Subject: Wheel joint actuators for tunnel inspection vehicles

Dear design office,

We buy for a publicly owned electricity network. Our inspection vehicles patrol dry cable tunnels, and each wheel needs a planetary-geared joint actuator: motor, gear, position sensor and driver in one housing. We will tender for 1,000 a year. Bids are compared on price, and we aim for 600 euros each.

The actuator runs from 48 V and may draw 510 W at its rated load. It must give 18 Nm continuously at 109 rpm and 53 Nm in short bursts, both ways and without end stops. The reduction must be 9:1, for which our control software is set. The wheel puts 50 kg (490 N) radially on the output face. Lost motion at the output should stay within 0.15 degrees. Crews push stranded vehicles, so without power the output must turn with 1 Nm or less.

It may be 110 mm across, 80 mm long and 1.2 kg. It sits behind an aluminium chassis plate 10 mm thick, with an 81 mm opening and six M4 screws on a 92 mm circle. The output face must stand proud of that plate. The wheel hub has an 18 mm spigot, six M4 screws on a 24 mm circle, and two 3 mm dowels on the same circle.

At the rear, a guard ring is held by six M4 screws on an 82 mm circle and leaves 75 mm free in its middle. Our harness ends in a female 7W2 D-sub connector, with two power and five signal contacts, CAN among them. It plugs in from behind, through the ring.

The tunnels range from -20 to 50 °C, and nothing is hosed down. Our own staff must be able to change the driver on the vehicle, without soldering and with the guard ring in place.

Kind regards,
Purchasing, network inspection

---

## What the wheel asks of the motor and the bearings

At 9:1 the motor gives 18 / 9 = 2.0 Nm at 981 rpm, and 53 / 9 = 5.9 Nm in bursts. Rated output is 18 x 11.4 rad/s = 205 W. The worst structural case is 53 Nm together with 490 N at the output face.

The chassis screws set the diameter: a 92 mm circle, M4 threads and 2 mm of metal outside them make 100 mm. A boss of 79 mm passes through the plate's opening and brings the output face 12 mm in front of the rim, 2 mm proud of the plate.

## One gear stage, in front of the motor

Two stages of 3:1 would have stronger pinions. But even a narrow second stage in line, with 5 mm teeth, two 0.5 mm washers and a 5 mm cheek, makes the 70 mm drum 81 mm long. It also adds drag and three more planets. One stage with a fixed ring and the carrier as output gives 1 + 96 / 12 = 9.

The ring gear's body is 63 mm across and the stator sleeve's bore 58 mm, so the gear cannot nest in the motor. At 110 mm across it could, but then every ring of case and motor grows by a tenth to save length that we are allowed. The gear goes in front.

## Outer rotor or inner rotor

An inner rotor would put the stator against the shell, which is good for heat. In a 97 mm bore, with slots as deep as ours, its air gap lies at 39 mm radius; an outer rotor has it at 40.7 mm. The inner-rotor stator has 1.22 times the mean diameter and needs 1.09 times the length for equal torque, so it carries a third more iron and copper. That is some 60 g, nearly half of our margin under 1.2 kg, and it costs money, so the outer rotor wins. The price is that heat leaves through the stator's middle, and the leads must pass round the rotor.

The stack is 40 sheets of 0.35 mm, 14 mm in all. Peak torque then asks 5.9 / 0.0407 = 145 N over 3,580 mm² of gap, or 40 kPa, which suits short bursts only. There are 36 coils of 7 turns and 42 magnets. A phase has about 0.12 ohm, so rated torque at 9.6 A rms loses 3 x 9.6² x 0.12 = 33 W cold and about 47 W hot.

That heat runs through an aluminium sleeve and support, and the ring gear's thin flange, into the front housing and the chassis plate. The support also holds the rear carrier bearing. The sleeve is separate, so the wound stator comes off alone and lays the gearbox screws open.

## Teeth of module 0.6

Sun, planets and ring have 12, 42 and 96 teeth, on centres of 16.2 mm. Each mesh carries 53 / (3 x 0.0324) = 545 N at peak. A plain 12-tooth pinion would be undercut, so the sun is shifted by +0.4 and the planets by -0.4. This also lifts the sun's root circle to 6.18 mm, just over the shaft's 6 mm neck. Tooth bending is estimated at up to 300 MPa.

Sun and planets are 16MnCr5, hobbed and case hardened. The thin ring is 42CrMo4, broached in the toughened state and not hardened afterwards, so it stays round.

Grinding or honing the flanks would cost more, so they were left as cut or hardened and need room. The teeth are thinned to give 0.05 mm of play at the sun and 0.06 mm at the ring. The ring mesh can then lose 0.06 / (2 tan 20°) = 0.08 mm of centre distance to runout, hardening and the warm aluminium carrier.

## Carrying a wheel on two thin bearings

A crossed-roller bearing would be shorter, but dearer. Two sealed ball bearings, 50 x 65 x 7 in the boss and 30 x 42 x 7 behind the planets, stand 25.5 mm apart. With 490 N at the face, the front one takes 490 x 34 / 25.5 = 653 N and the rear one 163 N, against ratings of 6.1 and 2.9 kN. Both have C4 clearance, and none of their thin rings has a tight seat, which would take that clearance: three are set in retaining compound, and the rear outer ring slides.

The output flange and carrier plate are 7075. Each planet pin of 6 mm takes 1,090 N. It is pressed into the flange but has 0.03 mm of play in the plate, so the flange may carry it alone: at most 1,090 x 5.5 = 6,000 Nmm, or 283 MPa.

## Turned housings for a thousand a year

Front housing, shell, rear plate and cover are 6061, turned, milled and anodised. Die-casting tools would be spread over too few pieces, and the bearing seats would need machining anyway. The registers and seats that must run true are cut in one chucking where the shape allows.

Six M4 screws clamp the rim between chassis plate and shell. At a friction of 0.15, peak torque and the wheel's load together need (53 / 0.046 + 490) / 0.15 = 11 kN in all, or 1.8 kN a screw. Their threads are blind, so a long screw cannot reach the rotor.

## Leads round the rotor, and a driver that unplugs

Three phase leads and a thermistor pair cross in front of the rotor, run down a moulded duct in the shell, and come in behind the rotor to a moulded header. The board plugs onto the header's five pins, so no wire is soldered to it.

The board carries six 100 V MOSFETs, which pass their heat through a pad into the finned cover. The encoder chip faces a magnet on the rotor's end; it and the board's other small parts are not drawn. The connector has 40 A power contacts; 510 W at 48 V is 10.6 A, and bursts draw up to 32 A. The cover is 74 mm across and passes the guard ring.

## Building from the front, servicing from the rear

The carrier goes into the front housing, followed by ring gear, shim and stator support, then the shell, the wound stator and the duct. The rotor is lowered on a spindle against the magnets' pull, and turned until the sun meshes. The leads are soldered to the header in the open, before the rear plate closes the drum. Board and cover come last.

To change the driver, staff take out two jack posts and four screws, unplug the board, and calibrate the encoder afterwards.

## Check against the brief

- **Size:** met, 100 mm across and 70 mm long, over fins and connector, where 110 and 80 mm are allowed.
- **Mass:** met, 1.06 kg against 1.2 kg.
- **Reduction and endless turning:** met, 9:1 without stops.
- **18 Nm continuous:** to be tested. It relies on the metal chassis; in free air the thermistors will cut it to an estimated 12 Nm.
- **109 rpm:** to be tested; the estimate is 290 rpm unloaded.
- **53 Nm peak:** to be tested, for the teeth and the winding.
- **510 W:** to be tested; 205 W of output and 47 W of winding loss leave 258 W for iron, gear and driver losses.
- **490 N radial:** to be tested. The bearings' ratings cover it, but the carrier takes up their play under this load, so a planet may touch its back flanks and share it.
- **Lost motion of 0.15 degrees:** missed. The teeth alone give (0.05 + 0.06) / 32.4 rad = 0.195 degrees, and the needle bearings, F8 on h6 pins, add up to 0.036 / 16.2 rad = 0.127 degrees. Before release, sun and planets must be honed after hardening, the teeth thinned less and the pins matched to their bearings, so that both tooth plays and twice the bearings' play together stay below 0.00262 x 32.4 = 0.085 mm. None of this is in the model yet, which still has the teeth thinned for 0.05 and 0.06 mm of play and the unmatched pins. The ring mesh then has less room for the warm carrier and the wheel's load, which has to be worked out anew.
- **Turning by hand within 1 Nm:** to be tested. One stage and no brake serve it, but a parked vehicle needs its own brake.
- **Chassis, hub, guard ring and plug:** met for the diameters: a 79 mm boss in the 81 mm opening, an 18 mm bore for the spigot, a 74 mm cover in the ring's 75 mm, M4 threads on circles of 92, 24 and 82 mm, and a 7W2 with pins for the female plug. The buyer has yet to confirm that the spigot is at most 5 mm long and the dowels stand out at most 3 mm, and to give the order of the signal contacts, which are to carry CAN. At 53 Nm the hub's screws need 53 / (0.012 x 0.15 x 6) = 4.9 kN each by friction, so they must be of grade 10.9, with the dowels in reserve.
- **-20 to 50 °C:** to be tested, with the honed teeth's smaller play.
- **Dry tunnels:** met with sealed output bearings and a 0.25 mm running gap. It is not watertight.
- **Driver change:** met, without soldering and through the guard ring, with 0.5 mm all round.
- **600 euros:** not costed; prices for 1,000 a year must be obtained before we bid. One gear stage, catalogue ball bearings and housings without casting tools serve it; the honing and the matched pins will add to the price.

Two weak spots remain. The rear plate in the shell and the support in its sleeve have only 0.04 mm of play, so those faces must be held to IT7. And braking feeds the battery; without one, the controller must short the winding, but only above 56 V. Pushing would have to reach 290 x 56 / 48 = 338 rpm for that, so below that speed the short does not brake a stranded vehicle.

design.py (build123d, millimetres) builds the pieces and their assembly, and ends with product, the parts list, where each made piece names the folder of its shop programs. Its other words: bodies: what moves as one, the first standing still; joins: how the copies of a body hold; joints: a tree, each at 0 in the pose drawn; flexible: thin and springy; couples: gears, screws, belts and cables; cables: drawn only; order: each copy with the way it comes from, and how far; show: about six seconds of the product at work; stands: false if it is held, hung or bolted down; mounted: what a wall, door or bench holds; planet: wheels on a carrier; in_place: wound, tied or threaded where it sits; carries: the load of its use; yearly: how many are made in a year; spec: the ratings, loads, sizes and flows of such a product; drives: what moves each axis; tools: tool points with their payload. Part 1 of 2:

FILE: design.py
"""Planetary joint actuator: 48 V outer-rotor motor, 9:1 reducer, encoder and driver in one 100 x 70 drum."""
import math

from build123d import *


# ---- Standard sizes
PITCH = {2.5: 0.45, 3: 0.5, 4: 0.7}  # metric coarse threads
CLEAR = {2.2: 2.4, 2.5: 2.7, 3: 3.2, 4: 4.2}  # close clearance holes
SUNK_HEAD, SUNK_LAND = {2.5: 5.0, 3: 6.0}, {2.5: 0.25, 3: 0.2}  # DIN 7991 heads: across, and the land over the cone
SUNK_MOUTH = {m: head + 2 * SUNK_LAND[m] for m, head in SUNK_HEAD.items()}  # countersinks that take them flush
KEY_FLATS = {2.5: 1.5, 3: 2.0}  # sockets of countersunk and button heads
EDGE, LEAD, SEAM, ROOT = 0.5, 0.3, 0.15, 0.3  # outer chamfer, lead-in, seam chamfer, fillet at a step
SLIP, PRESS = 0.04, 0.04  # play of a spigot, and grip of a socket's springs on its pin
TIGHT, SNUG = 0.02, 0.006  # grip of pins and hubs (m6, P7), and of miniature bearings (k5, M7)
LOOSE, SLIDING = 0.02, 0.01  # play of pilots, dowel slots and bonded bearing rings (g6, G7), and of a ring that slides (H7)
REAM_STOCK, REAM_SHORT = 0.2, 0.6  # a blind reamed hole is drilled so much smaller and deeper

# ---- Outside
BODY_D, HEIGHT = 100, 70
REAR_Z, SHELL_Z, FRONT_Z = 16, 19, 55  # undersides of rear plate, shell and rim
RIM_T, BOSS_D, BOSS_H, BOSS_CHAMFER = 3, 79, 9, 3
STEP_D, STEP_H = 55, 2
RIM_PCD, RIM_HOLES, MOUNT_ANGLE, RIM_SCREW_ANGLE = 92, 6, 14, -5
MOUNT_M, MOUNT_MOUTH, RIM_SCREW_M, RIM_SCREW_L = 4, 4.7, 3, 8
OUTPUT_D, RUNNING_GAP = 40, 0.25
OUTPUT_PCD, OUTPUT_HOLES, OUTPUT_M, OUTPUT_MOUTH = 24, 6, 4, 4.3
OUTPUT_THREAD_L = 7
DOWEL_D, OUTPUT_DOWEL_ANGLE = 3, 30  # ISO 8734 dowels
OUTPUT_DOWEL_DEPTH = 3
PILOT_D, PILOT_DEPTH, EYE_D, EYE_T = 18, 5, 11, 1.2  # the hub's register, and the lip over the sun's bearing

# ---- Bearings as bore, outside, width; shoulders touch one ring only
MAIN_BEARING, CARRIER_BEARING = (50, 65, 7), (30, 42, 7)  # 6810-2RS and 6806-2RS, with C4 clearance, since the aluminium carrier outgrows them when warm
SUN_BEARING, ROTOR_BEARING = (6, 13, 5), (8, 16, 5)  # 686-ZZ, 688-ZZ
NEEDLE_BEARING, CUP_GRIP = (6, 10, 9), 0.012  # HK0609, in an N6 bore and on an h6 pin
SHOULDER = 1.5
SHIM_T = 0.3  # one of a set; each unit gets the one that leaves it 0.05 of end play
WAVE_OD, WAVE_ID, WAVE_T, WAVE_H, WAVE_FREE = 15.6, 12.8, 0.2, 0.9, 1.88  # fitted and free height
WAVE_OVERLAP = 0.3  # the washer is drawn so far into the ring that it presses
MAIN_BEARING_Z = 58
SUN_BEARING_Z = HEIGHT - PILOT_DEPTH - EYE_T - SUN_BEARING[2]
ROTOR_BEARING_Z = 19.5

# ---- Reducer, 1 + 96 / 12 = 9
MODULE, PRESSURE_ANGLE, SHIFT = 0.6, 20, 0.4
SUN_TEETH, PLANET_TEETH, RING_TEETH, PLANETS = 12, 42, 96, 3
THINNING, RING_THINNING = 0.025, 0.035  # off each tooth: room for runout, hardening and the warm carrier's growth toward the ring; honed flanks would need less
RATIO = 1 + RING_TEETH / SUN_TEETH
ORBIT_R, PLANET_ANGLE = MODULE * (SUN_TEETH + PLANET_TEETH) / 2, 30
SUN_TIP_D = 8.7  # cut back, so that the tips keep a tough core under their case
PLANET_TIP_D = MODULE * (PLANET_TEETH + 2 - 2 * SHIFT)
RING_TIP_D, RING_ROOT_D = 56.2, MODULE * (RING_TEETH + 2.5 - 2 * SHIFT)  # tips cut back to clear the planets' fillets
GEAR_Z, GEAR_W, END_PLAY = 46, 10, 0.1
PLANET_W = GEAR_W - END_PLAY
WASHER_D, WASHER_T = 12, 0.5  # DIN 988
PIN_D, PIN_L, PIN_Z, PIN_END_ROOM, PIN_PLAY = 6, 20, 42.5, 0.5, 0.03
RING_D, RING_FLANGE_T, GEARBOX_D = 63, 2, 80
GEARBOX_PCD, GEARBOX_SCREWS, GEARBOX_ANGLE, GEARBOX_M, GEARBOX_SCREW_L, GEARBOX_THREAD_L = 73, 6, 30, 3, 10, 6.5
DOWEL_L, DOWEL_FLOAT = 10, 0.6  # a pilot centres each piece; its dowels only clock it, in slots that run outward

# ---- Carrier
FLANGE_Z, CARRIER_Z = GEAR_Z + GEAR_W + WASHER_T, GEAR_Z - WASHER_T  # the two cheeks
CARRIER_D, CARRIER_T, CARRIER_STEP, CARRIER_BORE, CARRIER_WEB, SUN_WAY_D = 50, 5, 1, 24, 2, 11
POST_H, POST_ID, POST_R, PLANET_ROOM_D = FLANGE_Z - CARRIER_Z, 32, 1.5, 27
POST_LIP_D, POST_LIP_H, POST_LIP_ROOM = 47, 1.5, 0.2  # the posts' lips centre the plate
POST_ANGLE, POST_PCD, POST_M, POST_SCREW_L, POST_THREAD_L = PLANET_ANGLE + 180 / PLANETS, 42, 3, 12, 8.5
CARRIER_BEARING_Z = CARRIER_Z - CARRIER_T - CARRIER_STEP - CARRIER_BEARING[2]

# ---- Motor, 36 slots and 42 poles
SLOTS, POLES = 36, 42
STATOR_D, STATOR_BORE, STATOR_YOKE, TOOTH_W, SHOE_T, SLOT_MOUTH, SLOT_R = 81, 62, 2.3, 2.8, 0.9, 1.6, 0.3
SHEET_T, SHEETS = 0.35, 40
STACK_L, STACK_TOP = SHEET_T * SHEETS, 43.5
STACK_Z = STACK_TOP - STACK_L
TAB_D, TAB_DEPTH, TAB_PLAY = 5, 1, 0.2  # round key on the stator's bore
COAT_T, COAT_ID, COAT_OD = 0.15, 65.4, 80.4  # slot insulation
COIL_IN, COIL_OUT, COIL_GAP, END_TURN = 33.7, 39.1, 0.3, 2  # 7 turns of 0.8 wire
AIR_GAP, MAGNET_T, MAGNET_W, GLUE_LINE, YOKE_T, YOKE_SEAT = 0.4, 1.6, 5.2, 0.05, 1.45, 3.5
FINGER_H, MAGNET_PLAY = 1.5, 0.1  # the disc's fingers space the magnets
YOKE_BORE = STATOR_D + 2 * (AIR_GAP + MAGNET_T + GLUE_LINE)
ROTOR_D = YOKE_BORE + 2 * YOKE_T
SUPPORT_Z, SUPPORT_FLANGE_T, SUPPORT_WALL, SUPPORT_WEB_T = FRONT_Z - RING_FLANGE_T, 2.5, 1.5, 5
SUPPORT_GAP, UNDERCUT_W, UNDERCUT_DEPTH = 0.8, 0.8, 0.3  # room for the stack's varnish and tolerance, and for its sharp bore at the sleeve's collar
SLEEVE_BORE, SLEEVE_COLLAR_D, SLEEVE_COLLAR_T, SLEEVE_FLANGE_T, SLEEVE_EYE_D = 58, 65, 1, 2.5, 45.5
SLEEVE_PCD, SLEEVE_M, SLEEVE_SCREW_L = 51, 2.5, 6
DISC_Z, DISC_T, DISC_RIM_ID, DISC_RECESS_D, DISC_BOSS_D = 24.5, 2, 82, 23, 27
HUB_D, HUB_Z, HUB_L = 16, DISC_Z + DISC_T, 10
SPOKES, SPOKE_W, WINDOW_ID, WINDOW_OD, WINDOW_R = 6, 5, 30, 76, 3.5

# ---- Sun shaft and encoder
SHAFT_Z, SEAT_D, COLLAR_D, COLLAR_T, NECK_D, NECK_R, STUB_D = 19.3, 10, 13, 1.5, 6, 0.5, 7.8
KEY_W, KEY_L, KEY_SHAFT_DEPTH, KEY_HUB_DEPTH = 3, 8, 1.8, 1.4  # DIN 6885 A
CLIP_T, CLIP_GROOVE_D, CLIP_GROOVE_W = 1, 9.6, 1.1  # DIN 471
CUP_D, STEM_D, STEM_L, SENSE_D, SENSE_T, SENSE_Z = 8, 4, 4, 6, 2.5, 16  # the magnet stands 1 over the chip
JIG_M, JIG_THREAD_L = 3, 6  # under the cup's socket, for the spindle that lowers and draws the rotor

# ---- Shell and rear plate
SHELL_L, SHELL_WALL = FRONT_Z - SHELL_Z, 1.5
FRONT_BORE, FRONT_LAND, MOUNT_L, REAR_BORE, REAR_LAND = 84, 8, 6, 88.5, 5.5  # the mounting threads are blind
SPIGOT_H, SPIGOT_ID, BEARING_RELIEF = 1.5, 81, 0.5
REAR_PCD, REAR_ANGLE, REAR_M, REAR_SCREW_L = 93, 20, 2.5, 8
REAR_DOWEL_D, REAR_DOWEL_L, REAR_DOWEL_DEPTH, REAR_DOWEL_ANGLES, REAR_SLOT_DEPTH = 2.5, 6, 4.2, (95, 215), 2
REAR_MOUNT_PCD, REAR_MOUNT_ANGLE, REAR_MOUNT_L, LUG_D, LUG_R = 82, 5, 4, 8, 3.2
PLATE_H, PLATE_ROOM_D, PLATE_HUB_D, PLATE_EYE_D = 6.5, 84.5, 21, 12.5

# ---- Lead duct and header
WAY_ANGLE, WAY_W, WAY_REACH = 335, 8.6, 8  # half way between the front threads
DUCT_R, DUCT_T, DUCT_W, DUCT_PLAY, DUCT_WALL, DUCT_BACK_L = 46.5, 3, 14.6, 0.1, 1, 18
DUCT_L, GROOVE_W = SHELL_L - 2 * DUCT_PLAY, WAY_W - 2 * DUCT_PLAY
RAIL_Y, GATE_POCKET_D, GATE_POCKET_DEPTH = (DUCT_W - DUCT_T) / 2, 2.4, 0.8  # the vestige of the gate on one rail's end sinks into the rear plate
HEADER_X, HEADER_Z, NOSE_W, NOSE_H, NOSE_PLAY, HEADER_T, HEADER_RIM = 15, 17, 6, 2, 0.1, 1.5, 1
HEADER_SCREW_X, HEADER_M, HEADER_SCREW_L, HEADER_PILOT_D, HEADER_BOSS_D, HEADER_BOSS_H, DRAFT = 21, 2.2, 6, 1.75, 4.6, 3, 1
CONTACT_D, CONTACT_L, PIN_COLLAR_D, PIN_COLLAR_T, WAIST_D, WAIST_Z, WAIST_W = 3, 8, 4.5, 1, 2.1, 1.2, 1.1
TAIL_D, TAIL_L, TAIL_Z, WIRE_HOLE_D, TAIL_RUN = 2.5, 2.5, 21.7, 1.3, 3
NTC_PIN_D, NTC_PIN_L, NTC_PIN_Z, NTC_PIN_Y = 1, 12, 10.5, (-6, -3)
NTC_BEAD_D, NTC_BEAD_L, NTC_SLOT = 1.4, 3, 34
PHASE_WIRE_D, NTC_WIRE_D, COIL_WIRE_D, BEND_R = 1.7, 0.7, 0.8, 5.3
OVER_Z, UNDER_Z, LEAD_R, PHASE_LANES, NTC_LANES = 46.5, 20.4, 47, (1, -1, -3), (2.6, 3.5)  # the leads' way over the rotor, under it, and side by side in the duct
JUMPER_RS, STAR_ANGLE = (35, 36.5, 38), 355

# ---- Driver cover, board and connector
COVER_D, COVER_SINK, COVER_WALL, COVER_FLOOR, COVER_PLAY, POCKET_R = 74, 1.5, 2, 1.5, 0.1, 2.6
COVER_END_ROOM = 0.3  # over the rim, so that the screws still clamp a board that is 10% thin
COVER_H = REAR_Z + COVER_SINK - COVER_END_ROOM
FINS, FIN_D, FIN_H, FIN_T, FIN_GAP, FIN_FROM = 7, 70, 4.5, 1.5, 5, 12.5
FLOOR_Z = FIN_H + COVER_FLOOR
COVER_PCD, COVER_ANGLES, COVER_M, COVER_SCREW_L, COVER_HEAD_D, COVER_HEAD_Z, LEDGE_W = 58.5, (35, 145, 230, 345), 2.5, 12, 5.4, 6.5, 7
BOARD_POST_D, REST_D, REST_ANGLE = 5, 4, 283  # the rest backs the board against the thermal pad
DSUB_Y, DSUB_FLANGE, DSUB_POSTS, DSUB_M, DSUB_PLAY = 22.5, (39.2, 12.5, 1), 33.3, 3, 0.6  # IEC 60807 shell A, 7W2, straight; it looks to the rear
DSUB_SHELL, DSUB_R, DSUB_SHEET, DSUB_BACK, DSUB_NUT_D, DSUB_H = (26, 9.2, 6), 2.6, 0.4, (27, 10.6), 5, 6.3
DSUB_POWER = [(x, DSUB_Y) for x in (-6.86, 6.86)]
DSUB_SIGNAL = [(x, DSUB_Y - 1.42) for x in (-1.37, 1.37)] + [(x, DSUB_Y + 1.42) for x in (-2.74, 0, 2.74)]
POWER_PIN, SIGNAL_PIN, DSUB_PIN_L, LEG_OUT = (3.6, 3.75, 4), (1, 0.7, 1), 5.3, 1  # contact, tail and the board's hole
JACK_FLATS, JACK_L, JACK_STUD = 5, 4.5, 6
BOARD_D, BOARD_T, BOARD_Z = 67, 1.6, FLOOR_Z + DSUB_H
BOARD_TOP = BOARD_Z + BOARD_T
FET, FET_X, FET_Y = (6, 5, 1), (-3, 5), (-11.5, -18.5, -25.5)  # SuperSO8; low and high side of phases U, V, W
PAD_AT, PAD, PAD_T, PAD_SQUEEZE, PAD_R = (1, -18.5), (15, 22), 1, 0.2, 2.6
PAD_Z, PAD_SEAT, PAD_PLAY, PAD_RIM = BOARD_Z - FET[2] - PAD_T + PAD_SQUEEZE, 0.5, 0.1, 1.2
PHASE_SOCKET, NTC_SOCKET, SOCKET_RIM, SOCKET_PLAY = (CONTACT_D, 5, 6.5), (NTC_PIN_D, 1.8, 3.6), 0.4, 0.1  # pin, outside, and length under the rim

BOTTOM = (Align.CENTER, Align.CENTER, Align.MIN)
TOP = (Align.CENTER, Align.CENTER, Align.MAX)


def polar(r, angle):
    return r * math.cos(math.radians(angle)), r * math.sin(math.radians(angle))


def drilled_depth(m, thread_l):
    """Full-diameter depth of the tap drill under a blind thread."""
    return thread_l + 1.6 * PITCH[m]


def half_section(corners):
    """Sketch of a turned piece. A corner is (r, z), or (r, z, size): a chamfer if positive, a fillet if negative."""
    with BuildSketch(Plane.XZ) as section:
        Polygon(*[c[:2] for c in corners], align=None)
        for r, z, size in (c for c in corners if len(c) == 3):
            corner = section.vertices().sort_by_distance((r, z, 0))[0]
            chamfer(corner, size) if size > 0 else fillet(corner, -size)
    return section.sketch


def drilling(steps, flat=False):
    """A hole that runs down from z = 0 in steps of (diameter, depth), and ends in the drill's point or flat."""
    corners, top = [(0, 0)], 0
    for d, depth in steps:
        corners += [(d / 2, -top), (d / 2, -depth)]
        top = depth
    with BuildPart() as hole:
        revolve(half_section([*corners, (0, -top - (0 if flat else d / 2 / math.tan(math.radians(59))))]), Axis.Z)
    return hole.part


def tapped(m, thread_l, flat=False):
    return drilling([(m, thread_l), (m - PITCH[m], drilled_depth(m, thread_l))], flat)


def reamed(d, depth, flat=False):
    return drilling([(d, depth), (d - REAM_STOCK, depth + REAM_SHORT)], flat)


def underside(z):
    """A plane at height z whose holes run upward."""
    return Plane((0, 0, z), x_dir=(1, 0, 0), z_dir=(0, 0, -1))


def pattern(pcd, count, angle=0):
    return [polar(pcd / 2, angle + 360 * k / count) for k in range(count)]


def from_below(z, points):
    return Locations(*[Location(underside(z)) * Pos(x, -y) for x, y in points])


def from_above(z, points):
    return Locations(*[(x, y, z) for x, y in points])


MOUNT_HOLES = pattern(RIM_PCD, RIM_HOLES, MOUNT_ANGLE)
RIM_SCREWS = pattern(RIM_PCD, RIM_HOLES, RIM_SCREW_ANGLE)
REAR_SCREWS = pattern(REAR_PCD, RIM_HOLES, REAR_ANGLE)
REAR_DOWELS = [polar(REAR_PCD / 2, a) for a in REAR_DOWEL_ANGLES]
REAR_MOUNTS = pattern(REAR_MOUNT_PCD, RIM_HOLES, REAR_MOUNT_ANGLE)
COVER_SCREWS, BOARD_REST = [polar(COVER_PCD / 2, a) for a in COVER_ANGLES], polar(COVER_PCD / 2, REST_ANGLE)
JACK_POSTS = [(side * DSUB_POSTS / 2, DSUB_Y) for side in (-1, 1)]
GEARBOX_HOLES = pattern(GEARBOX_PCD, GEARBOX_SCREWS, GEARBOX_ANGLE)
GEARBOX_DOWELS = pattern(GEARBOX_PCD, 2)
SLEEVE_SCREWS = pattern(SLEEVE_PCD, 6)[1:]  # one place stays blank, so that the stator fits one way only
OUTPUT_THREADS = pattern(OUTPUT_PCD, OUTPUT_HOLES)
OUTPUT_DOWELS = pattern(OUTPUT_PCD, 2, OUTPUT_DOWEL_ANGLE)
PLANET_PINS = pattern(2 * ORBIT_R, PLANETS, PLANET_ANGLE)
POST_SCREWS = pattern(POST_PCD, PLANETS, POST_ANGLE)
PHASE_PINS, NTC_PINS = [(HEADER_X, y) for y in FET_Y], [(HEADER_X, y) for y in NTC_PIN_Y]
HEADER_SCREWS = [(HEADER_SCREW_X, (a + b) / 2) for a, b in zip(FET_Y, FET_Y[1:])]  # their bosses part the phase leads
GATE_POCKET = polar(math.hypot(DUCT_R, RAIL_Y), WAY_ANGLE + math.degrees(math.atan2(RAIL_Y, DUCT_R)))
NTC_ANGLE, COIL_R, COIL_TOP = NTC_SLOT * 360 / SLOTS, (COIL_IN + COIL_OUT) / 2, STACK_TOP + END_TURN
NTC_AT_COIL = polar(COIL_R, NTC_ANGLE)


# ---- Housings
FRONT_TOP, FRONT_SEAT, FRONT_SEAT_D = RIM_T + BOSS_H + STEP_H, MAIN_BEARING_Z + MAIN_BEARING[2] - FRONT_Z, MAIN_BEARING[1] + LOOSE
GEARBOX_DOWEL_DEPTH = DOWEL_L - RING_FLANGE_T - SUPPORT_FLANGE_T
FRONT_OUTSIDE = [(STEP_D / 2, FRONT_TOP, EDGE), (STEP_D / 2, RIM_T + BOSS_H, -ROOT), (BOSS_D / 2, RIM_T + BOSS_H, BOSS_CHAMFER),
                 (BOSS_D / 2, RIM_T, -ROOT), (BODY_D / 2, RIM_T, EDGE)]
FRONT_SPIGOT = [((FRONT_BORE - SLIP) / 2, -SPIGOT_H, LEAD), ((FRONT_BORE - SLIP) / 2, 0), (BODY_D / 2, 0, SEAM)]
FRONT_INSIDE = [(SPIGOT_ID / 2, -SPIGOT_H), (SPIGOT_ID / 2, 0), (FRONT_SEAT_D / 2, 0, EDGE), (FRONT_SEAT_D / 2, FRONT_SEAT),
                (MAIN_BEARING[1] / 2 - SHOULDER, FRONT_SEAT), (MAIN_BEARING[1] / 2 - SHOULDER, FRONT_SEAT + BEARING_RELIEF),
                (OUTPUT_D / 2 + RUNNING_GAP, FRONT_SEAT + BEARING_RELIEF, LEAD), (OUTPUT_D / 2 + RUNNING_GAP, FRONT_TOP)]


def make_front_housing():
    with BuildPart() as housing:
        revolve(half_section(FRONT_OUTSIDE + FRONT_SPIGOT[::-1] + FRONT_INSIDE), Axis.Z)
        with from_above(RIM_T, MOUNT_HOLES):
            CounterSinkHole(CLEAR[MOUNT_M] / 2, MOUNT_MOUTH / 2, RIM_T, 90)
        with from_above(RIM_T, RIM_SCREWS):
            CounterSinkHole(CLEAR[RIM_SCREW_M] / 2, SUNK_MOUTH[RIM_SCREW_M] / 2, RIM_T, 90)
        with from_below(0, GEARBOX_HOLES):
            add(GEARBOX_THREAD, mode=Mode.SUBTRACT)
        with from_below(0, GEARBOX_DOWELS):
            add(GEARBOX_DOWEL_HOLE, mode=Mode.SUBTRACT)
    return housing.part


GEARBOX_THREAD, GEARBOX_DOWEL_HOLE = tapped(GEARBOX_M, GEARBOX_THREAD_L), reamed(DOWEL_D - TIGHT, GEARBOX_DOWEL_DEPTH)
SHELL_ROOM_D = BODY_D - 2 * SHELL_WALL
SHELL_SECTION = [(REAR_BORE / 2, 0, EDGE), (BODY_D / 2, 0, SEAM), (BODY_D / 2, SHELL_L, SEAM), (FRONT_BORE / 2, SHELL_L, EDGE),
                 (FRONT_BORE / 2, SHELL_L - FRONT_LAND), (SHELL_ROOM_D / 2, SHELL_L - FRONT_LAND), (SHELL_ROOM_D / 2, REAR_LAND), (REAR_BORE / 2, REAR_LAND)]


def lead_way():
    """T-slot for the duct."""
    with BuildSketch() as way:
        with PolarLocations(DUCT_R, 1, WAY_ANGLE):
            SlotOverall(DUCT_W + 2 * DUCT_PLAY, DUCT_T + 2 * DUCT_PLAY, rotation=90)
            Rectangle(WAY_REACH, WAY_W, align=(Align.MAX, Align.CENTER))
    return way.sketch


def make_shell():
    way, mount, dowel = lead_way(), tapped(MOUNT_M, MOUNT_L, flat=True), reamed(REAR_DOWEL_D - TIGHT, REAR_DOWEL_DEPTH, flat=True)
    with BuildPart() as shell:
        revolve(half_section(SHELL_SECTION), Axis.Z)
        with from_above(SHELL_L, MOUNT_HOLES):
            add(mount, mode=Mode.SUBTRACT)
        with from_above(SHELL_L, RIM_SCREWS):
            Hole(RIM_SCREW_M / 2, FRONT_LAND)
        with from_below(0, REAR_SCREWS):
            Hole(REAR_M / 2, REAR_LAND)
        with from_below(0, REAR_DOWELS):
            add(dowel, mode=Mode.SUBTRACT)
        extrude(way, SHELL_L, mode=Mode.SUBTRACT)
    return shell.part


PLATE_T, PLATE_SEAT, PLATE_POSTS = SHELL_Z - REAR_Z, ROTOR_BEARING_Z - WAVE_H - REAR_Z, BOARD_TOP - REAR_Z
PLATE_TOP, PLATE_SEAT_D = ROTOR_BEARING_Z + ROTOR_BEARING[2] - REAR_Z, ROTOR_BEARING[1] + SLIDING
PLATE_FRONT = [(PLATE_HUB_D / 2, PLATE_TOP, LEAD), (PLATE_HUB_D / 2, PLATE_H), ((REAR_BORE - SLIP) / 2, PLATE_H, EDGE), ((REAR_BORE - SLIP) / 2, PLATE_T), (BODY_D / 2, PLATE_T, SEAM)]
PLATE_INSIDE = [(PLATE_SEAT_D / 2, PLATE_TOP, LEAD), (PLATE_SEAT_D / 2, PLATE_SEAT), (PLATE_EYE_D / 2, PLATE_SEAT), (PLATE_EYE_D / 2, 0)]
PLATE_EDGE = (BODY_D / 2, 0, EDGE)


def sector(inner_d, outer_d, count, rib_w, corner_r):
    """One of count openings between ribs; it lies about +x."""
    with BuildSketch() as opening:
        Polygon((0, 0), polar(outer_d, -180 / count), polar(outer_d, 180 / count), align=None)
        Circle(outer_d / 2, mode=Mode.INTERSECT)
        Circle(inner_d / 2, mode=Mode.SUBTRACT)
        for side in (1, -1):
            Rectangle(2 * outer_d, rib_w, rotation=side * 180 / count, mode=Mode.SUBTRACT)
        fillet(opening.vertices(), corner_r)
    return opening.sketch


def dowel_slot(pcd, d):
    """It lies on +x."""
    with BuildSketch() as slot:
        with Locations((pcd / 2, 0)):
            SlotOverall(d + DOWEL_FLOAT, d + LOOSE)
    return slot.sketch


def plate_room():
    """Under the rotor, between the hub and the lugs of the mounting threads."""
    with BuildSketch() as room:
        Circle(PLATE_ROOM_D / 2)
        with Locations(*REAR_MOUNTS):
            Circle(LUG_D / 2, mode=Mode.SUBTRACT)
        fillet([v for v in room.vertices() if abs(v.Y) > 0.01 and abs(math.hypot(v.X, v.Y) - PLATE_ROOM_D / 2) < 0.01], LUG_R)
        Circle(PLATE_HUB_D / 2, mode=Mode.SUBTRACT)
    return room.sketch


def lead_notch():
    with BuildSketch() as notch:
        with PolarLocations(REAR_BORE / 2, 1, WAY_ANGLE):
            Rectangle(2 * WAY_REACH, WAY_W)
    return notch.sketch


def board_posts():
    with BuildSketch() as posts:
        with Locations(*COVER_SCREWS):
            Circle(BOARD_POST_D / 2)
        with Locations(BOARD_REST):
            Circle(REST_D / 2)
    return posts.sketch


def header_nose(more=0.0):
    """Round the row of pins, with more on each side."""
    with BuildSketch() as nose:
        with Locations((HEADER_X, (FET_Y[-1] + NTC_PIN_Y[-1]) / 2)):
            SlotCenterToCenter(NTC_PIN_Y[-1] - FET_Y[-1], NOSE_W + 2 * more, rotation=90)
    return nose.sketch


def make_rear_plate():
    room, notch, posts, window = plate_room(), lead_notch(), board_posts(), header_nose(NOSE_PLAY)
    mount, slot, pocket = tapped(MOUNT_M, REAR_MOUNT_L, flat=True), dowel_slot(REAR_PCD, REAR_DOWEL_D), drilling([(GATE_POCKET_D, GATE_POCKET_DEPTH)])
    with BuildPart() as plate:
        revolve(half_section([*PLATE_FRONT, PLATE_EDGE, *PLATE_INSIDE[::-1]]), Axis.Z)
        Cylinder((COVER_D + COVER_PLAY) / 2, COVER_SINK, align=BOTTOM, mode=Mode.SUBTRACT)
        with BuildSketch(Plane.XY.offset(PLATE_POSTS)):
            add(posts)
        extrude(amount=COVER_SINK - PLATE_POSTS)
        with BuildSketch(Plane.XY.offset(PLATE_T)):
            add([room, notch])
        extrude(amount=PLATE_H - PLATE_T, mode=Mode.SUBTRACT)
        with BuildSketch(Plane.XY.offset(PLATE_T)):
            with Locations(*[Rot(Z=a) for a in REAR_DOWEL_ANGLES]):
                add(slot)
        extrude(amount=-REAR_SLOT_DEPTH, mode=Mode.SUBTRACT)
        extrude(window, PLATE_T, mode=Mode.SUBTRACT)
        with from_below(0, REAR_SCREWS):
            CounterSinkHole(CLEAR[REAR_M] / 2, SUNK_MOUTH[REAR_M] / 2, PLATE_T, 90)
        with from_below(0, REAR_MOUNTS):
            add(mount, mode=Mode.SUBTRACT)
        with from_above(PLATE_T, COVER_SCREWS):
            Hole(COVER_M / 2)
        with from_above(PLATE_T, HEADER_SCREWS):
            Hole(CLEAR[HEADER_M] / 2)
        with from_above(PLATE_T, [GATE_POCKET]):
            add(pocket, mode=Mode.SUBTRACT)
    return plate.part


COVER_SECTION = [(0, 0), (FIN_D / 2, 0, EDGE), (FIN_D / 2, FIN_H), (COVER_D / 2, FIN_H, EDGE), (COVER_D / 2, COVER_H, LEAD), (0, COVER_H)]
FIN_YS = [FIN_FROM - FIN_T / 2 - k * (FIN_T + FIN_GAP) for k in range(FINS)]
POCKET_FLOORS = (BOARD_Z, PAD_Z + PAD_SEAT, FLOOR_Z)


def radial_slot(at, width):
    """A slot that runs from a point straight outward."""
    with BuildSketch() as slot:
        with Locations(Location(at, math.degrees(math.atan2(at[1], at[0])))):
            Circle(width / 2)
            Rectangle(COVER_D / 4, width, align=(Align.MIN, Align.CENTER))
    return slot.sketch


def cover_pocket(level):
    """Level 0 lies over the board's ledges, 1 over the MOSFETs' plateau, 2 over the floor."""
    ledges = [radial_slot(at, LEDGE_W) for at in COVER_SCREWS]
    with BuildSketch() as pocket:
        Circle(COVER_D / 2 - COVER_WALL)
        if level == 2:
            with Locations((PAD_AT[0], PAD_AT[1] + PAD[1] / 2 + PAD_RIM)):
                RectangleRounded(PAD[0] + 2 * PAD_RIM, COVER_D, PAD_R + PAD_RIM, align=(Align.CENTER, Align.MAX), mode=Mode.SUBTRACT)
        if level:
            add(ledges, mode=Mode.SUBTRACT)
            fillet([v for v in pocket.vertices() if abs(math.hypot(v.X, v.Y) - COVER_D / 2 + COVER_WALL) < 0.01 and abs(v.Y) > 0.01], POCKET_R)
    return pocket.sketch


def pad_seat():
    with BuildSketch() as seat:
        with Locations(PAD_AT):
            RectangleRounded(PAD[0] + 2 * PAD_PLAY, PAD[1] + 2 * PAD_PLAY, PAD_R + PAD_PLAY)
    return seat.sketch


def dsub_shell(more=0.0):
    """The D round the connector's contacts, with more on each side."""
    with BuildSketch() as shell:
        with Locations((0, DSUB_Y)):
            Trapezoid(DSUB_SHELL[0] - 2 * DSUB_R, DSUB_SHELL[1] - 2 * DSUB_R, 80)
        offset(amount=DSUB_R + more)
    return shell.sketch


def make_driver_cover():
    """Its screws clamp the board on the rear plate's posts. The plug and its hood lie inside its rim, so a bracket passes over both."""
    seat, opening, pockets = pad_seat(), dsub_shell(DSUB_PLAY), [cover_pocket(level) for level in range(3)]
    with BuildPart() as cover:
        revolve(half_section(COVER_SECTION), Axis.Z)
        with BuildSketch():
            Circle(COVER_D / 2)
            with Locations(*[(0, y) for y in FIN_YS]):
                Rectangle(COVER_D, FIN_T, mode=Mode.SUBTRACT)
        extrude(amount=FIN_H, mode=Mode.SUBTRACT)
        for pocket, floor, top in zip(pockets, POCKET_FLOORS, (COVER_H, *POCKET_FLOORS)):
            with BuildSketch(Plane.XY.offset(floor)):
                add(pocket)
            extrude(amount=top - floor, mode=Mode.SUBTRACT)
        with BuildSketch(Plane.XY.offset(PAD_Z)):
            add(seat)
        extrude(amount=PAD_SEAT, mode=Mode.SUBTRACT)
        with from_below(0, COVER_SCREWS):
            CounterBoreHole(CLEAR[COVER_M] / 2, COVER_HEAD_D / 2, COVER_HEAD_Z, BOARD_Z)
        extrude(opening, FLOOR_Z, mode=Mode.SUBTRACT)
        with from_above(FLOOR_Z, JACK_POSTS):
            Hole(CLEAR[DSUB_M] / 2, COVER_FLOOR)
    return cover.part


# ---- The leads' duct and header
HEADER_TOP, TAIL_HOLE_Z = NOSE_H + HEADER_T, TAIL_Z - HEADER_Z
PIN_CONTACT = [(CONTACT_D / 2, -PIN_COLLAR_T - CONTACT_L, 2 * LEAD), (CONTACT_D / 2, -PIN_COLLAR_T), (PIN_COLLAR_D / 2, -PIN_COLLAR_T)]
PIN_TAIL = [(TAIL_D / 2, HEADER_TOP + TAIL_L, LEAD), (TAIL_D / 2, 0), (PIN_COLLAR_D / 2, 0)]


def make_lead_duct():
    """It lies on +x. Its rails slide in the shell's T-slots, and its back keeps the leads off the rotor."""
    with BuildPart() as duct:
        with BuildSketch():
            with Locations((DUCT_R, 0)):
                SlotOverall(DUCT_W, DUCT_T, rotation=90)
                Rectangle(DUCT_T, GROOVE_W, mode=Mode.SUBTRACT)
        extrude(amount=DUCT_L)
        with BuildSketch(Plane.XZ) as back:
            with Locations((DUCT_R - DUCT_T / 2, REAR_LAND)):
                Rectangle(DUCT_WALL, DUCT_BACK_L, align=Align.MIN)
            chamfer(back.vertices().group_by(Axis.X)[-1], EDGE)
        extrude(amount=GROOVE_W / 2, both=True)
    return duct.part


def make_lead_header():
    """Moulded round its five pins, onto which the board plugs. Its nose shuts the rear plate's window."""
    nose, flange, pin, (first, last) = header_nose(), header_nose(HEADER_RIM), make_phase_pin(), HEADER_SCREWS
    with BuildPart() as header:
        extrude(nose, NOSE_H)
        chamfer(header.faces().sort_by(Axis.Z)[0].edges(), EDGE)
        with BuildSketch(Plane.XY.offset(NOSE_H)):
            add(flange)
            with Locations((HEADER_SCREW_X - NOSE_W / 2, (first[1] + last[1]) / 2)):
                RectangleRounded(NOSE_W + HEADER_BOSS_D + HEADER_RIM, first[1] - last[1] + HEADER_BOSS_D + HEADER_RIM, (HEADER_BOSS_D + HEADER_RIM) / 2)
        extrude(amount=HEADER_T)
        with BuildSketch(Plane.XY.offset(HEADER_TOP)):
            with Locations(*HEADER_SCREWS):
                Circle(HEADER_BOSS_D / 2)
        extrude(amount=HEADER_BOSS_H, taper=DRAFT)
        with Locations(*PHASE_PINS):
            add(pin, mode=Mode.SUBTRACT)
        for points, d in ((NTC_PINS, NTC_PIN_D), (HEADER_SCREWS, HEADER_PILOT_D)):
            with from_above(HEADER_TOP, points):
                Hole(d / 2)
    return header.part


def make_phase_pin():
    """Collar and waist key it in the header; the lead is soldered through its tail."""
    with BuildPart() as pin:
        revolve(half_section([(0, PIN_CONTACT[0][1]), *PIN_CONTACT, *PIN_TAIL[::-1], (0, PIN_TAIL[0][1])]), Axis.Z)
        with BuildSketch(Plane.XY.offset(WAIST_Z)):
            Circle(PIN_COLLAR_D / 2)
            Circle(WAIST_D / 2, mode=Mode.SUBTRACT)
        extrude(amount=WAIST_W, mode=Mode.SUBTRACT)
        with Locations(Plane.YZ.offset(TAIL_D / 2)), Locations((0, TAIL_HOLE_Z)):
            Hole(WIRE_HOLE_D / 2, TAIL_D)
    return pin.part


# ---- Carrier
FLANGE_TOP, FLANGE_SHOULDER = HEIGHT - FLANGE_Z, MAIN_BEARING_Z - FLANGE_Z
FLANGE_FLOOR, FLANGE_PIN_DEPTH = FLANGE_TOP - PILOT_DEPTH, PIN_Z + PIN_L - FLANGE_Z
FLANGE_SEAT_D, FLANGE_BORE = MAIN_BEARING[0] - LOOSE, SUN_BEARING[1] - SNUG
FLANGE_OUTSIDE = [(OUTPUT_D / 2, FLANGE_TOP, EDGE), (OUTPUT_D / 2, FLANGE_SHOULDER + MAIN_BEARING[2]), (FLANGE_SEAT_D / 2, FLANGE_SHOULDER + MAIN_BEARING[2], EDGE),
                  (FLANGE_SEAT_D / 2, FLANGE_SHOULDER), (MAIN_BEARING[0] / 2 + SHOULDER, FLANGE_SHOULDER)]
FLANGE_END = -POST_H - POST_LIP_H
FLANGE_POSTS = [(CARRIER_D / 2, FLANGE_END), (CARRIER_D / 2, 0), (MAIN_BEARING[0] / 2 + SHOULDER, 0)]
FLANGE_LIP = [(POST_LIP_D / 2 + LEAD, FLANGE_END), (POST_LIP_D / 2, FLANGE_END + LEAD), (POST_LIP_D / 2, -POST_H)]
FLANGE_INSIDE = [(POST_ID / 2, -POST_H), (POST_ID / 2, 0), (FLANGE_BORE / 2, 0, EDGE), (FLANGE_BORE / 2, FLANGE_FLOOR - EYE_T),
                 (EYE_D / 2, FLANGE_FLOOR - EYE_T), (EYE_D / 2, FLANGE_FLOOR)]
FLANGE_PILOT = [(PILOT_D / 2, FLANGE_TOP, LEAD), (PILOT_D / 2, FLANGE_FLOOR, -ROOT)]


def carrier_post():
    """What the planets leave between them; it lies about +x."""
    with BuildSketch() as post:
        Polygon((0, 0), polar(CARRIER_D, -180 / PLANETS), (CARRIER_D, 0), polar(CARRIER_D, 180 / PLANETS), align=None)
        Circle(CARRIER_D / 2, mode=Mode.INTERSECT)
        Circle(POST_ID / 2, mode=Mode.SUBTRACT)
        with Locations(polar(ORBIT_R, -180 / PLANETS), polar(ORBIT_R, 180 / PLANETS)):
            Circle(PLANET_ROOM_D / 2, mode=Mode.SUBTRACT)
        fillet([v for v in post.vertices() if abs(v.Y) > 0.01], POST_R)
    return post.sketch


def make_output_flange():
    post, thread, dowel = carrier_post(), tapped(OUTPUT_M, OUTPUT_THREAD_L), reamed(DOWEL_D, OUTPUT_DOWEL_DEPTH)
    pin_hole, post_thread = reamed(PIN_D - TIGHT, FLANGE_PIN_DEPTH, flat=True), tapped(POST_M, POST_THREAD_L)
    with BuildPart() as flange:
        revolve(half_section(FLANGE_OUTSIDE + FLANGE_POSTS[-1:] + FLANGE_INSIDE[2:] + FLANGE_PILOT[::-1]), Axis.Z)
        with from_above(FLANGE_TOP, OUTPUT_THREADS):
            add(thread, mode=Mode.SUBTRACT)
            CounterSinkHole(OUTPUT_M / 2, OUTPUT_MOUTH / 2, EDGE, 90)
        with from_above(FLANGE_TOP, OUTPUT_DOWELS):
            add(dowel, mode=Mode.SUBTRACT)
        with BuildSketch():
            with PolarLocations(0, PLANETS, POST_ANGLE):
                add(post)
        extrude(amount=FLANGE_END)
        revolve(half_section([(0, FLANGE_END), *FLANGE_LIP, (0, -POST_H)]), Axis.Z, mode=Mode.SUBTRACT)
        with from_below(0, PLANET_PINS):
            add(pin_hole, mode=Mode.SUBTRACT)
            CounterSinkHole((PIN_D - TIGHT) / 2, PIN_D / 2 + LEAD, EDGE, 90)
        with from_below(-POST_H, POST_SCREWS):
            add(post_thread, mode=Mode.SUBTRACT)
    return flange.part


CARRIER_END, CARRIER_PIN_DEPTH = CARRIER_BEARING_Z - CARRIER_Z, CARRIER_Z - PIN_Z + PIN_END_ROOM
CARRIER_SEAT_D, CARRIER_PILOT_D = CARRIER_BEARING[0] - LOOSE, POST_LIP_D - LOOSE
CARRIER_OUTSIDE = [(CARRIER_SEAT_D / 2, CARRIER_END, EDGE), (CARRIER_SEAT_D / 2, -CARRIER_T - CARRIER_STEP), (CARRIER_BEARING[0] / 2 + SHOULDER, -CARRIER_T - CARRIER_STEP),
                   (CARRIER_BEARING[0] / 2 + SHOULDER, -CARRIER_T), (CARRIER_D / 2, -CARRIER_T, LEAD)]
CARRIER_PILOT = [(CARRIER_PILOT_D / 2, 0, LEAD), (CARRIER_PILOT_D / 2, -POST_LIP_H - POST_LIP_ROOM), (CARRIER_D / 2, -POST_LIP_H - POST_LIP_ROOM)]
CARRIER_INSIDE = [(CARRIER_BORE / 2, CARRIER_END, LEAD), (CARRIER_BORE / 2, -CARRIER_WEB), (SUN_WAY_D / 2, -CARRIER_WEB, EDGE), (SUN_WAY_D / 2, 0)]


def make_carrier_plate():
    pin_hole = reamed(PIN_D + PIN_PLAY, CARRIER_PIN_DEPTH, flat=True)
    with BuildPart() as plate:
        revolve(half_section(CARRIER_OUTSIDE + CARRIER_PILOT[::-1] + CARRIER_INSIDE[::-1]), Axis.Z)
        with from_above(0, PLANET_PINS):
            add(pin_hole, mode=Mode.SUBTRACT)
            CounterSinkHole(PIN_D / 2, PIN_D / 2 + LEAD, EDGE, 90)
        with from_below(-CARRIER_T, POST_SCREWS):
            CounterSinkHole(CLEAR[POST_M] / 2, SUNK_MOUTH[POST_M] / 2, CARRIER_T, 90)
    return plate.part


# ---- Gears
def flank(teeth, shift, thinning, r_from, r_to, steps=4):
    """Points up an involute flank, as radius and degrees from the middle of its tooth."""
    alpha = math.radians(PRESSURE_ANGLE)
    base = MODULE * teeth / 2 * math.cos(alpha)
    half = (math.pi / 2 + 2 * shift * math.tan(alpha) - thinning / MODULE) / teeth + math.tan(alpha) - alpha
    first, last = (math.sqrt((r / base) ** 2 - 1) for r in (r_from, r_to))
    rolls = [first + (last - first) * k / steps for k in range(steps + 1)]
    return [(base * math.hypot(1, roll), math.degrees(half - roll + math.atan(roll))) for roll in rolls]


def spur_outline(teeth, shift, tip_d):
    """Hobbed teeth with round roots; one tooth lies on +x."""
    alpha, pitch_r, step = math.radians(PRESSURE_ANGLE), MODULE * teeth / 2, 360 / teeth
    form_r = math.hypot(pitch_r * math.cos(alpha), pitch_r * math.sin(alpha) - MODULE * (1 - shift) / math.sin(alpha))
    tip_r, root_r = tip_d / 2, pitch_r - MODULE * (1.25 - shift)
    side = flank(teeth, shift, THINNING, form_r, tip_r)
    with BuildSketch() as outline:
        with BuildLine():
            for middle in (k * step for k in range(teeth)):
                up, down = [polar(r, middle - a) for r, a in side], [polar(r, middle + a) for r, a in side[::-1]]
                Spline(*up)
                ThreePointArc(up[-1], polar(tip_r, middle), down[0])
                Spline(*down)
                ThreePointArc(down[-1], polar(root_r, middle + step / 2), polar(form_r, middle + step - side[0][1]))
        make_face()
    return outline.sketch


def ring_gaps():
    """Six points round each gap of the ring gear; one tooth lies on +x."""
    side, step = flank(RING_TEETH, -SHIFT, -RING_THINNING, RING_TIP_D / 2, RING_ROOT_D / 2, 2), 360 / RING_TEETH
    return [[polar(r, (k + 0.5) * step - a) for r, a in side] + [polar(r, (k + 0.5) * step + a) for r, a in side[::-1]] for k in range(RING_TEETH)]


RING_TOP, RING_BOTTOM, RING_TEETH_TOP = MAIN_BEARING_Z - END_PLAY - FRONT_Z, GEAR_Z - FRONT_Z, GEAR_Z + GEAR_W - FRONT_Z
RING_PILOT_D, RING_BODY_D = FRONT_SEAT_D - LOOSE, RING_D - LOOSE
RING_FRONT = [(RING_PILOT_D / 2, RING_TOP, LEAD), (RING_PILOT_D / 2, 0, -EDGE), (GEARBOX_D / 2, 0)]
RING_BACK = [(RING_BODY_D / 2, RING_BOTTOM, EDGE), (RING_BODY_D / 2, -RING_FLANGE_T, -EDGE), (GEARBOX_D / 2, -RING_FLANGE_T)]
RING_INSIDE = [(MAIN_BEARING[1] / 2 - SHOULDER, RING_TOP), (MAIN_BEARING[1] / 2 - SHOULDER, RING_TEETH_TOP, -EDGE), (RING_TIP_D / 2, RING_TEETH_TOP, LEAD), (RING_TIP_D / 2, RING_BOTTOM)]

def make_ring_gear():
    gaps, slot = ring_gaps(), dowel_slot(GEARBOX_PCD, DOWEL_D)
    with BuildPart() as ring:
        revolve(half_section(RING_FRONT + RING_BACK[::-1] + RING_INSIDE[::-1]), Axis.Z)
        with BuildSketch(Plane.XY.offset(RING_BOTTOM)):
            with BuildLine():
                for gap, following in zip(gaps, gaps[1:] + gaps[:1]):
                    ThreePointArc(*gap[:3])
                    Line(*gap[2:4])
                    ThreePointArc(*gap[3:])
                    Line(gap[-1], following[0])
            make_face()
        extrude(amount=GEAR_W, mode=Mode.SUBTRACT)
        with from_above(0, GEARBOX_HOLES):
            Hole(CLEAR[GEARBOX_M] / 2)
        with BuildSketch():
            with PolarLocations(0, len(GEARBOX_DOWELS)):
                add(slot)
        extrude(amount=-RING_FLANGE_T, mode=Mode.SUBTRACT)
    return ring.part


PLANET_BORE, BLANK_R = NEEDLE_BEARING[1] - CUP_GRIP, (PLANET_TIP_D + THINNING) / 2
PLANET_SECTION = [(PLANET_BORE / 2, 0, LEAD), (BLANK_R, 0, LEAD), (BLANK_R, PLANET_W, LEAD), (PLANET_BORE / 2, PLANET_W, LEAD)]


def make_planet():
    teeth = spur_outline(PLANET_TEETH, -SHIFT, PLANET_TIP_D)
    with BuildPart() as planet:
        extrude(teeth, PLANET_W)
        revolve(half_section(PLANET_SECTION), Axis.Z, mode=Mode.INTERSECT)
    return planet.part


SHAFT_L, STUB_TOP = SUN_BEARING_Z + SUN_BEARING[2] - SHAFT_Z, SUN_BEARING_Z - SHAFT_Z
PINION_FROM, PINION_TO = CARRIER_Z - SHAFT_Z, FLANGE_Z - SHAFT_Z
JOURNAL_TOP, SEAT_FROM, SEAT_TO = ROTOR_BEARING_Z + ROTOR_BEARING[2] - SHAFT_Z, HUB_Z - SHAFT_Z, HUB_Z + HUB_L - SHAFT_Z
KEY_AT = (SEAT_FROM + SEAT_TO) / 2
GROUND_SEATS = (SUN_BEARING[0] - SNUG, ROTOR_BEARING[0] + SNUG, SEAT_D + TIGHT)  # nose (g5: it slides into its bearing), journal and the disc's seat
SOCKET_L = STEM_L + EDGE
JIG_DEPTH = SOCKET_L + REAM_SHORT + JIG_THREAD_L


def shaft_ends(stock=0.0):
    """The shaft's corners from its front end to the pinion, and from its rear end to the collar; stock is left on what is ground."""
    nose, journal, seat = (d / 2 + stock for d in GROUND_SEATS)
    return ([(nose, SHAFT_L, SEAM + stock), (nose, STUB_TOP), (STUB_D / 2, STUB_TOP), (STUB_D / 2, PINION_TO - LEAD + EDGE), (SUN_TIP_D / 2, PINION_TO - LEAD), (SUN_TIP_D / 2, PINION_FROM)],
            [(journal, 0, LEAD + stock), (journal, JOURNAL_TOP), (seat, JOURNAL_TOP, LEAD + stock), (seat, SEAT_TO), (COLLAR_D / 2, SEAT_TO), (COLLAR_D / 2, SEAT_TO + COLLAR_T)])


def make_sun_shaft():
    front, rear = shaft_ends()
    teeth, socket, jig_thread = spur_outline(SUN_TEETH, SHIFT, SUN_TIP_D), reamed(STEM_D, SOCKET_L, flat=True), tapped(JIG_M, JIG_DEPTH)
    neck = [(NECK_D / 2, SEAT_TO + COLLAR_T, -NECK_R), (NECK_D / 2, PINION_FROM)]
    with BuildPart() as shaft:
        revolve(half_section([(0, 0), *rear, *neck, *front[::-1], (0, SHAFT_L)]), Axis.Z)
        with BuildSketch(Plane.XY.offset(PINION_FROM)):  # the teeth run on through the bearing's shoulder
            Circle(SUN_TIP_D)
            add(teeth, mode=Mode.SUBTRACT)
        extrude(amount=STUB_TOP - PINION_FROM, mode=Mode.SUBTRACT)
        with BuildSketch(Plane.XY.offset(SEAT_FROM)):
            Circle(COLLAR_D / 2)
            Circle(CLIP_GROOVE_D / 2, mode=Mode.SUBTRACT)
        extrude(amount=-CLIP_GROOVE_W, mode=Mode.SUBTRACT)
        with BuildSketch(Plane.YZ.offset(SEAT_D / 2 - KEY_SHAFT_DEPTH)):
            with Locations((0, KEY_AT)):
                SlotOverall(KEY_L, KEY_W, rotation=90)
        extrude(amount=KEY_W, mode=Mode.SUBTRACT)
        with from_below(0, [(0, 0)]):
            add([socket, jig_thread], mode=Mode.SUBTRACT)
            CounterSinkHole(STEM_D / 2, STEM_D / 2 + LEAD, EDGE, 90)
    return shaft.part


# ---- Motor
SUPPORT_END, SUPPORT_SHOULDER = STACK_Z - SUPPORT_Z, STACK_TOP + SUPPORT_GAP - SUPPORT_Z
SUPPORT_SEAT, SUPPORT_WEB = CARRIER_BEARING_Z - SHIM_T - SUPPORT_Z, CARRIER_BEARING_Z + CARRIER_BEARING[2] - SUPPORT_Z
SUPPORT_FACE, SUPPORT_SEAT_D = SUPPORT_WEB - SUPPORT_WEB_T, CARRIER_BEARING[1] + SLIDING
SUPPORT_BOSS_R, SUPPORT_PILOT_R, SUPPORT_ROOM_R = CARRIER_BEARING[1] / 2 + SUPPORT_WALL, (SLEEVE_BORE - SLIP) / 2, SLEEVE_BORE / 2 - SUPPORT_WALL
SUPPORT_OUTSIDE = [(SUPPORT_BOSS_R, SUPPORT_END, EDGE), (SUPPORT_BOSS_R, SUPPORT_FACE), (SUPPORT_PILOT_R, SUPPORT_FACE, EDGE), (SUPPORT_PILOT_R, SUPPORT_SHOULDER),
                   (RING_D / 2 + SUPPORT_WALL, SUPPORT_SHOULDER, EDGE), (RING_D / 2 + SUPPORT_WALL, -SUPPORT_FLANGE_T), (GEARBOX_D / 2, -SUPPORT_FLANGE_T, LEAD), (GEARBOX_D / 2, 0)]
SUPPORT_INSIDE = [(RING_D / 2, 0, EDGE), (RING_D / 2, SUPPORT_SHOULDER + SUPPORT_WALL), (SUPPORT_ROOM_R, SUPPORT_SHOULDER + SUPPORT_WALL), (SUPPORT_ROOM_R, SUPPORT_WEB),
                  (SUPPORT_SEAT_D / 2, SUPPORT_WEB, EDGE), (SUPPORT_SEAT_D / 2, SUPPORT_SEAT), (CARRIER_BEARING[1] / 2 - SHOULDER, SUPPORT_SEAT), (CARRIER_BEARING[1] / 2 - SHOULDER, SUPPORT_END)]


def make_stator_support():
    slot = dowel_slot(GEARBOX_PCD, DOWEL_D)
    with BuildPart() as support:
        revolve(half_section(SUPPORT_OUTSIDE + SUPPORT_INSIDE), Axis.Z)
        with from_below(SUPPORT_FACE, SLEEVE_SCREWS):
            Hole(SLEEVE_M / 2, SUPPORT_WEB_T)
        with from_above(0, GEARBOX_HOLES):
            Hole(CLEAR[GEARBOX_M] / 2, SUPPORT_FLANGE_T)
        with BuildSketch():
            with PolarLocations(0, len(GEARBOX_DOWELS)):
                add(slot)
        extrude(amount=-SUPPORT_FLANGE_T, mode=Mode.SUBTRACT)
    return support.part


SLEEVE_FACE, SLEEVE_SEAT_R = SUPPORT_FACE - SUPPORT_END, (STATOR_BORE - SLIP) / 2
SLEEVE_OUTSIDE = [(SLEEVE_SEAT_R, STACK_L, EDGE), (SLEEVE_SEAT_R, 0), (SLEEVE_COLLAR_D / 2, 0), (SLEEVE_COLLAR_D / 2, -SLEEVE_COLLAR_T)]
SLEEVE_FRONT = [(SLEEVE_BORE / 2, STACK_L, EDGE), (SLEEVE_BORE / 2, SLEEVE_FACE), (SLEEVE_EYE_D / 2, SLEEVE_FACE, LEAD)]
SLEEVE_BACK = [(SLEEVE_BORE / 2, -SLEEVE_COLLAR_T, LEAD), (SLEEVE_BORE / 2, SLEEVE_FACE - SLEEVE_FLANGE_T), (SLEEVE_EYE_D / 2, SLEEVE_FACE - SLEEVE_FLANGE_T)]
TAB_AT = ((STATOR_BORE + TAB_D) / 2 - TAB_DEPTH, 0)


def make_stator_sleeve():
    """The wound stator comes off with it, and lays the gearbox's screws open."""
    with BuildPart() as sleeve:
        revolve(half_section(SLEEVE_OUTSIDE + SLEEVE_BACK + SLEEVE_FRONT[::-1]), Axis.Z)
        with BuildSketch():
            Circle(SLEEVE_COLLAR_D / 2)
            Circle(SLEEVE_SEAT_R - UNDERCUT_DEPTH, mode=Mode.SUBTRACT)
        extrude(amount=UNDERCUT_W, mode=Mode.SUBTRACT)
        with Locations(TAB_AT):  # groove for the laminations' key
            Cylinder((TAB_D + TAB_PLAY) / 2, STACK_L, align=BOTTOM, mode=Mode.SUBTRACT)
        with from_above(SLEEVE_FACE, SLEEVE_SCREWS):
            Hole(CLEAR[SLEEVE_M] / 2, SLEEVE_FLANGE_T)
    return sleeve.part


def stator_slot():
    """Corners of the slot about +x as (x, y) or (x, y, radius), from its mouth round to its mouth."""
    def on_flank(along):
        x, y = polar(along, 180 / SLOTS)
        dx, dy = polar(TOOTH_W / 2, 180 / SLOTS - 90)
        return x + dx, y + dy, SLOT_R
    side = [(STATOR_D / 2 + SHOE_T, SLOT_MOUTH / 2), (STATOR_D / 2 - SHOE_T + SLOT_R, SLOT_MOUTH / 2), on_flank(STATOR_D / 2 - SHOE_T - SLOT_R), on_flank(STATOR_BORE / 2 + STATOR_YOKE)]
    return side + [(x, -y, *r) for x, y, *r in side[::-1]]


def slotted_ring(outer_d, inner_d, lining=0.0):
    """The stator's section, with a lining on the walls of its slots."""
    corners = stator_slot()
    with BuildSketch() as slot:
        Polygon(*[c[:2] for c in corners], align=None)
        fillet([slot.vertices().sort_by_distance((x, y, 0))[0] for x, y, *r in corners if r], SLOT_R)
        if lining:
            offset(amount=-lining, kind=Kind.INTERSECTION)
    with BuildSketch() as ring:
        Circle(outer_d / 2)
        Circle(inner_d / 2, mode=Mode.SUBTRACT)
        with PolarLocations(0, SLOTS, 180 / SLOTS):
            add(slot.sketch, mode=Mode.SUBTRACT)
    return ring.sketch


def make_lamination():
    section = slotted_ring(STATOR_D, STATOR_BORE)
    with BuildPart() as lamination:
        with BuildSketch():
            with Locations(TAB_AT):
                Circle(TAB_D / 2)
            Circle((STATOR_BORE + STATOR_YOKE) / 2, mode=Mode.INTERSECT)
            add(section)
        extrude(amount=SHEET_T)
    return lamination.part


def make_slot_insulation():
    """Epoxy resin, cured on the slots' walls and the teeth's ends before winding."""
    coated, bare = slotted_ring(COAT_OD, COAT_ID, COAT_T), slotted_ring(STATOR_D, STATOR_BORE)
    with BuildPart() as coat:
        extrude(coated, STACK_L / 2 + COAT_T, both=True)
        extrude(bare, STACK_L / 2, both=True, mode=Mode.SUBTRACT)
    return coat.part


def make_coil():
    """Round the tooth on +x."""
    with BuildPart() as coil:
        for r in (COIL_IN, COIL_OUT):
            with BuildSketch(Plane.YZ.offset(r)):
                RectangleRounded(2 * r * math.tan(math.pi / SLOTS) - COIL_GAP, STACK_L + 2 * END_TURN, END_TURN)
        loft(ruled=True)
        Box(STATOR_D, TOOTH_W + 2 * COAT_T, STACK_L + 2 * COAT_T, mode=Mode.SUBTRACT)
    return coil.part


def make_thermistor():
    with BuildPart() as bead:
        Box(NTC_BEAD_L, NTC_BEAD_D, NTC_BEAD_D, align=BOTTOM)
        fillet(bead.edges(), NTC_BEAD_D / 4)
    return bead.part


def make_magnet():
    with BuildPart() as magnet:
        with BuildSketch():
            Circle(YOKE_BORE / 2 - GLUE_LINE)
            Circle(STATOR_D / 2 + AIR_GAP, mode=Mode.SUBTRACT)
            Rectangle(ROTOR_D, MAGNET_W, align=(Align.MIN, Align.CENTER), mode=Mode.INTERSECT)
        extrude(amount=STACK_L)
    return magnet.part


YOKE_L = YOKE_SEAT + STACK_L
YOKE_SECTION = [(YOKE_BORE / 2, 0, LEAD), (ROTOR_D / 2, 0, SEAM), (ROTOR_D / 2, YOKE_L, LEAD), (YOKE_BORE / 2, YOKE_L, SEAM)]


def make_rotor_yoke():
    with BuildPart() as yoke:
        revolve(half_section(YOKE_SECTION), Axis.Z)
    return yoke.part


DISC_RIM_TOP, HUB_FROM, HUB_TO = STACK_Z - DISC_Z, HUB_Z - DISC_Z, HUB_Z + HUB_L - DISC_Z
DISC_SEAT_D, FINGER_TOP, DISC_LIP, DISC_BOSS_TOP = YOKE_BORE - SLIP, DISC_RIM_TOP + FINGER_H, DISC_RIM_TOP - YOKE_SEAT, HUB_FROM + DISC_T
DISC_RIM = [(DISC_SEAT_D / 2, FINGER_TOP, LEAD), (DISC_SEAT_D / 2, DISC_LIP), (ROTOR_D / 2, DISC_LIP)]
DISC_EDGE, DISC_RECESS = (ROTOR_D / 2, 0, EDGE), [(DISC_RECESS_D / 2, 0, LEAD), (DISC_RECESS_D / 2, HUB_FROM)]
DISC_BORE = [(SEAT_D / 2, HUB_TO, EDGE), (SEAT_D / 2, HUB_FROM)]


def magnet_slot():
    """Between two fingers; it lies on +x."""
    with BuildSketch() as slot:
        with Locations(((DISC_RIM_ID + YOKE_BORE) / 4, 0)):
            SlotCenterToCenter(2 * MAGNET_T, MAGNET_W + MAGNET_PLAY)
    return slot.sketch


def make_rotor_disc():
    # The finished rotor is balanced by drilling this disc's rim; the drillings differ from unit to unit and aren't drawn
    window, slot = sector(WINDOW_ID, WINDOW_OD, SPOKES, SPOKE_W, WINDOW_R), magnet_slot()
    dish = [(HUB_D / 2, HUB_TO, LEAD), (HUB_D / 2, DISC_BOSS_TOP), (DISC_BOSS_D / 2, DISC_BOSS_TOP), (DISC_BOSS_D / 2, DISC_T), (DISC_RIM_ID / 2, DISC_T), (DISC_RIM_ID / 2, FINGER_TOP)]
    with BuildPart() as disc:
        revolve(half_section([*dish, *DISC_RIM, DISC_EDGE, *DISC_RECESS, *DISC_BORE[::-1]]), Axis.Z)
        with BuildSketch():
            with PolarLocations(0, SPOKES):
                add(window)
        extrude(amount=DISC_T, mode=Mode.SUBTRACT)
        with BuildSketch(Plane.XY.offset(DISC_RIM_TOP)):
            with PolarLocations(0, POLES):
                add(slot)
        extrude(amount=FINGER_H, mode=Mode.SUBTRACT)
        with Locations((0, 0, HUB_FROM)):
            Box(SEAT_D / 2 + KEY_HUB_DEPTH, KEY_W, HUB_L, align=(Align.MIN, Align.CENTER, Align.MIN), mode=Mode.SUBTRACT)
    return disc.part
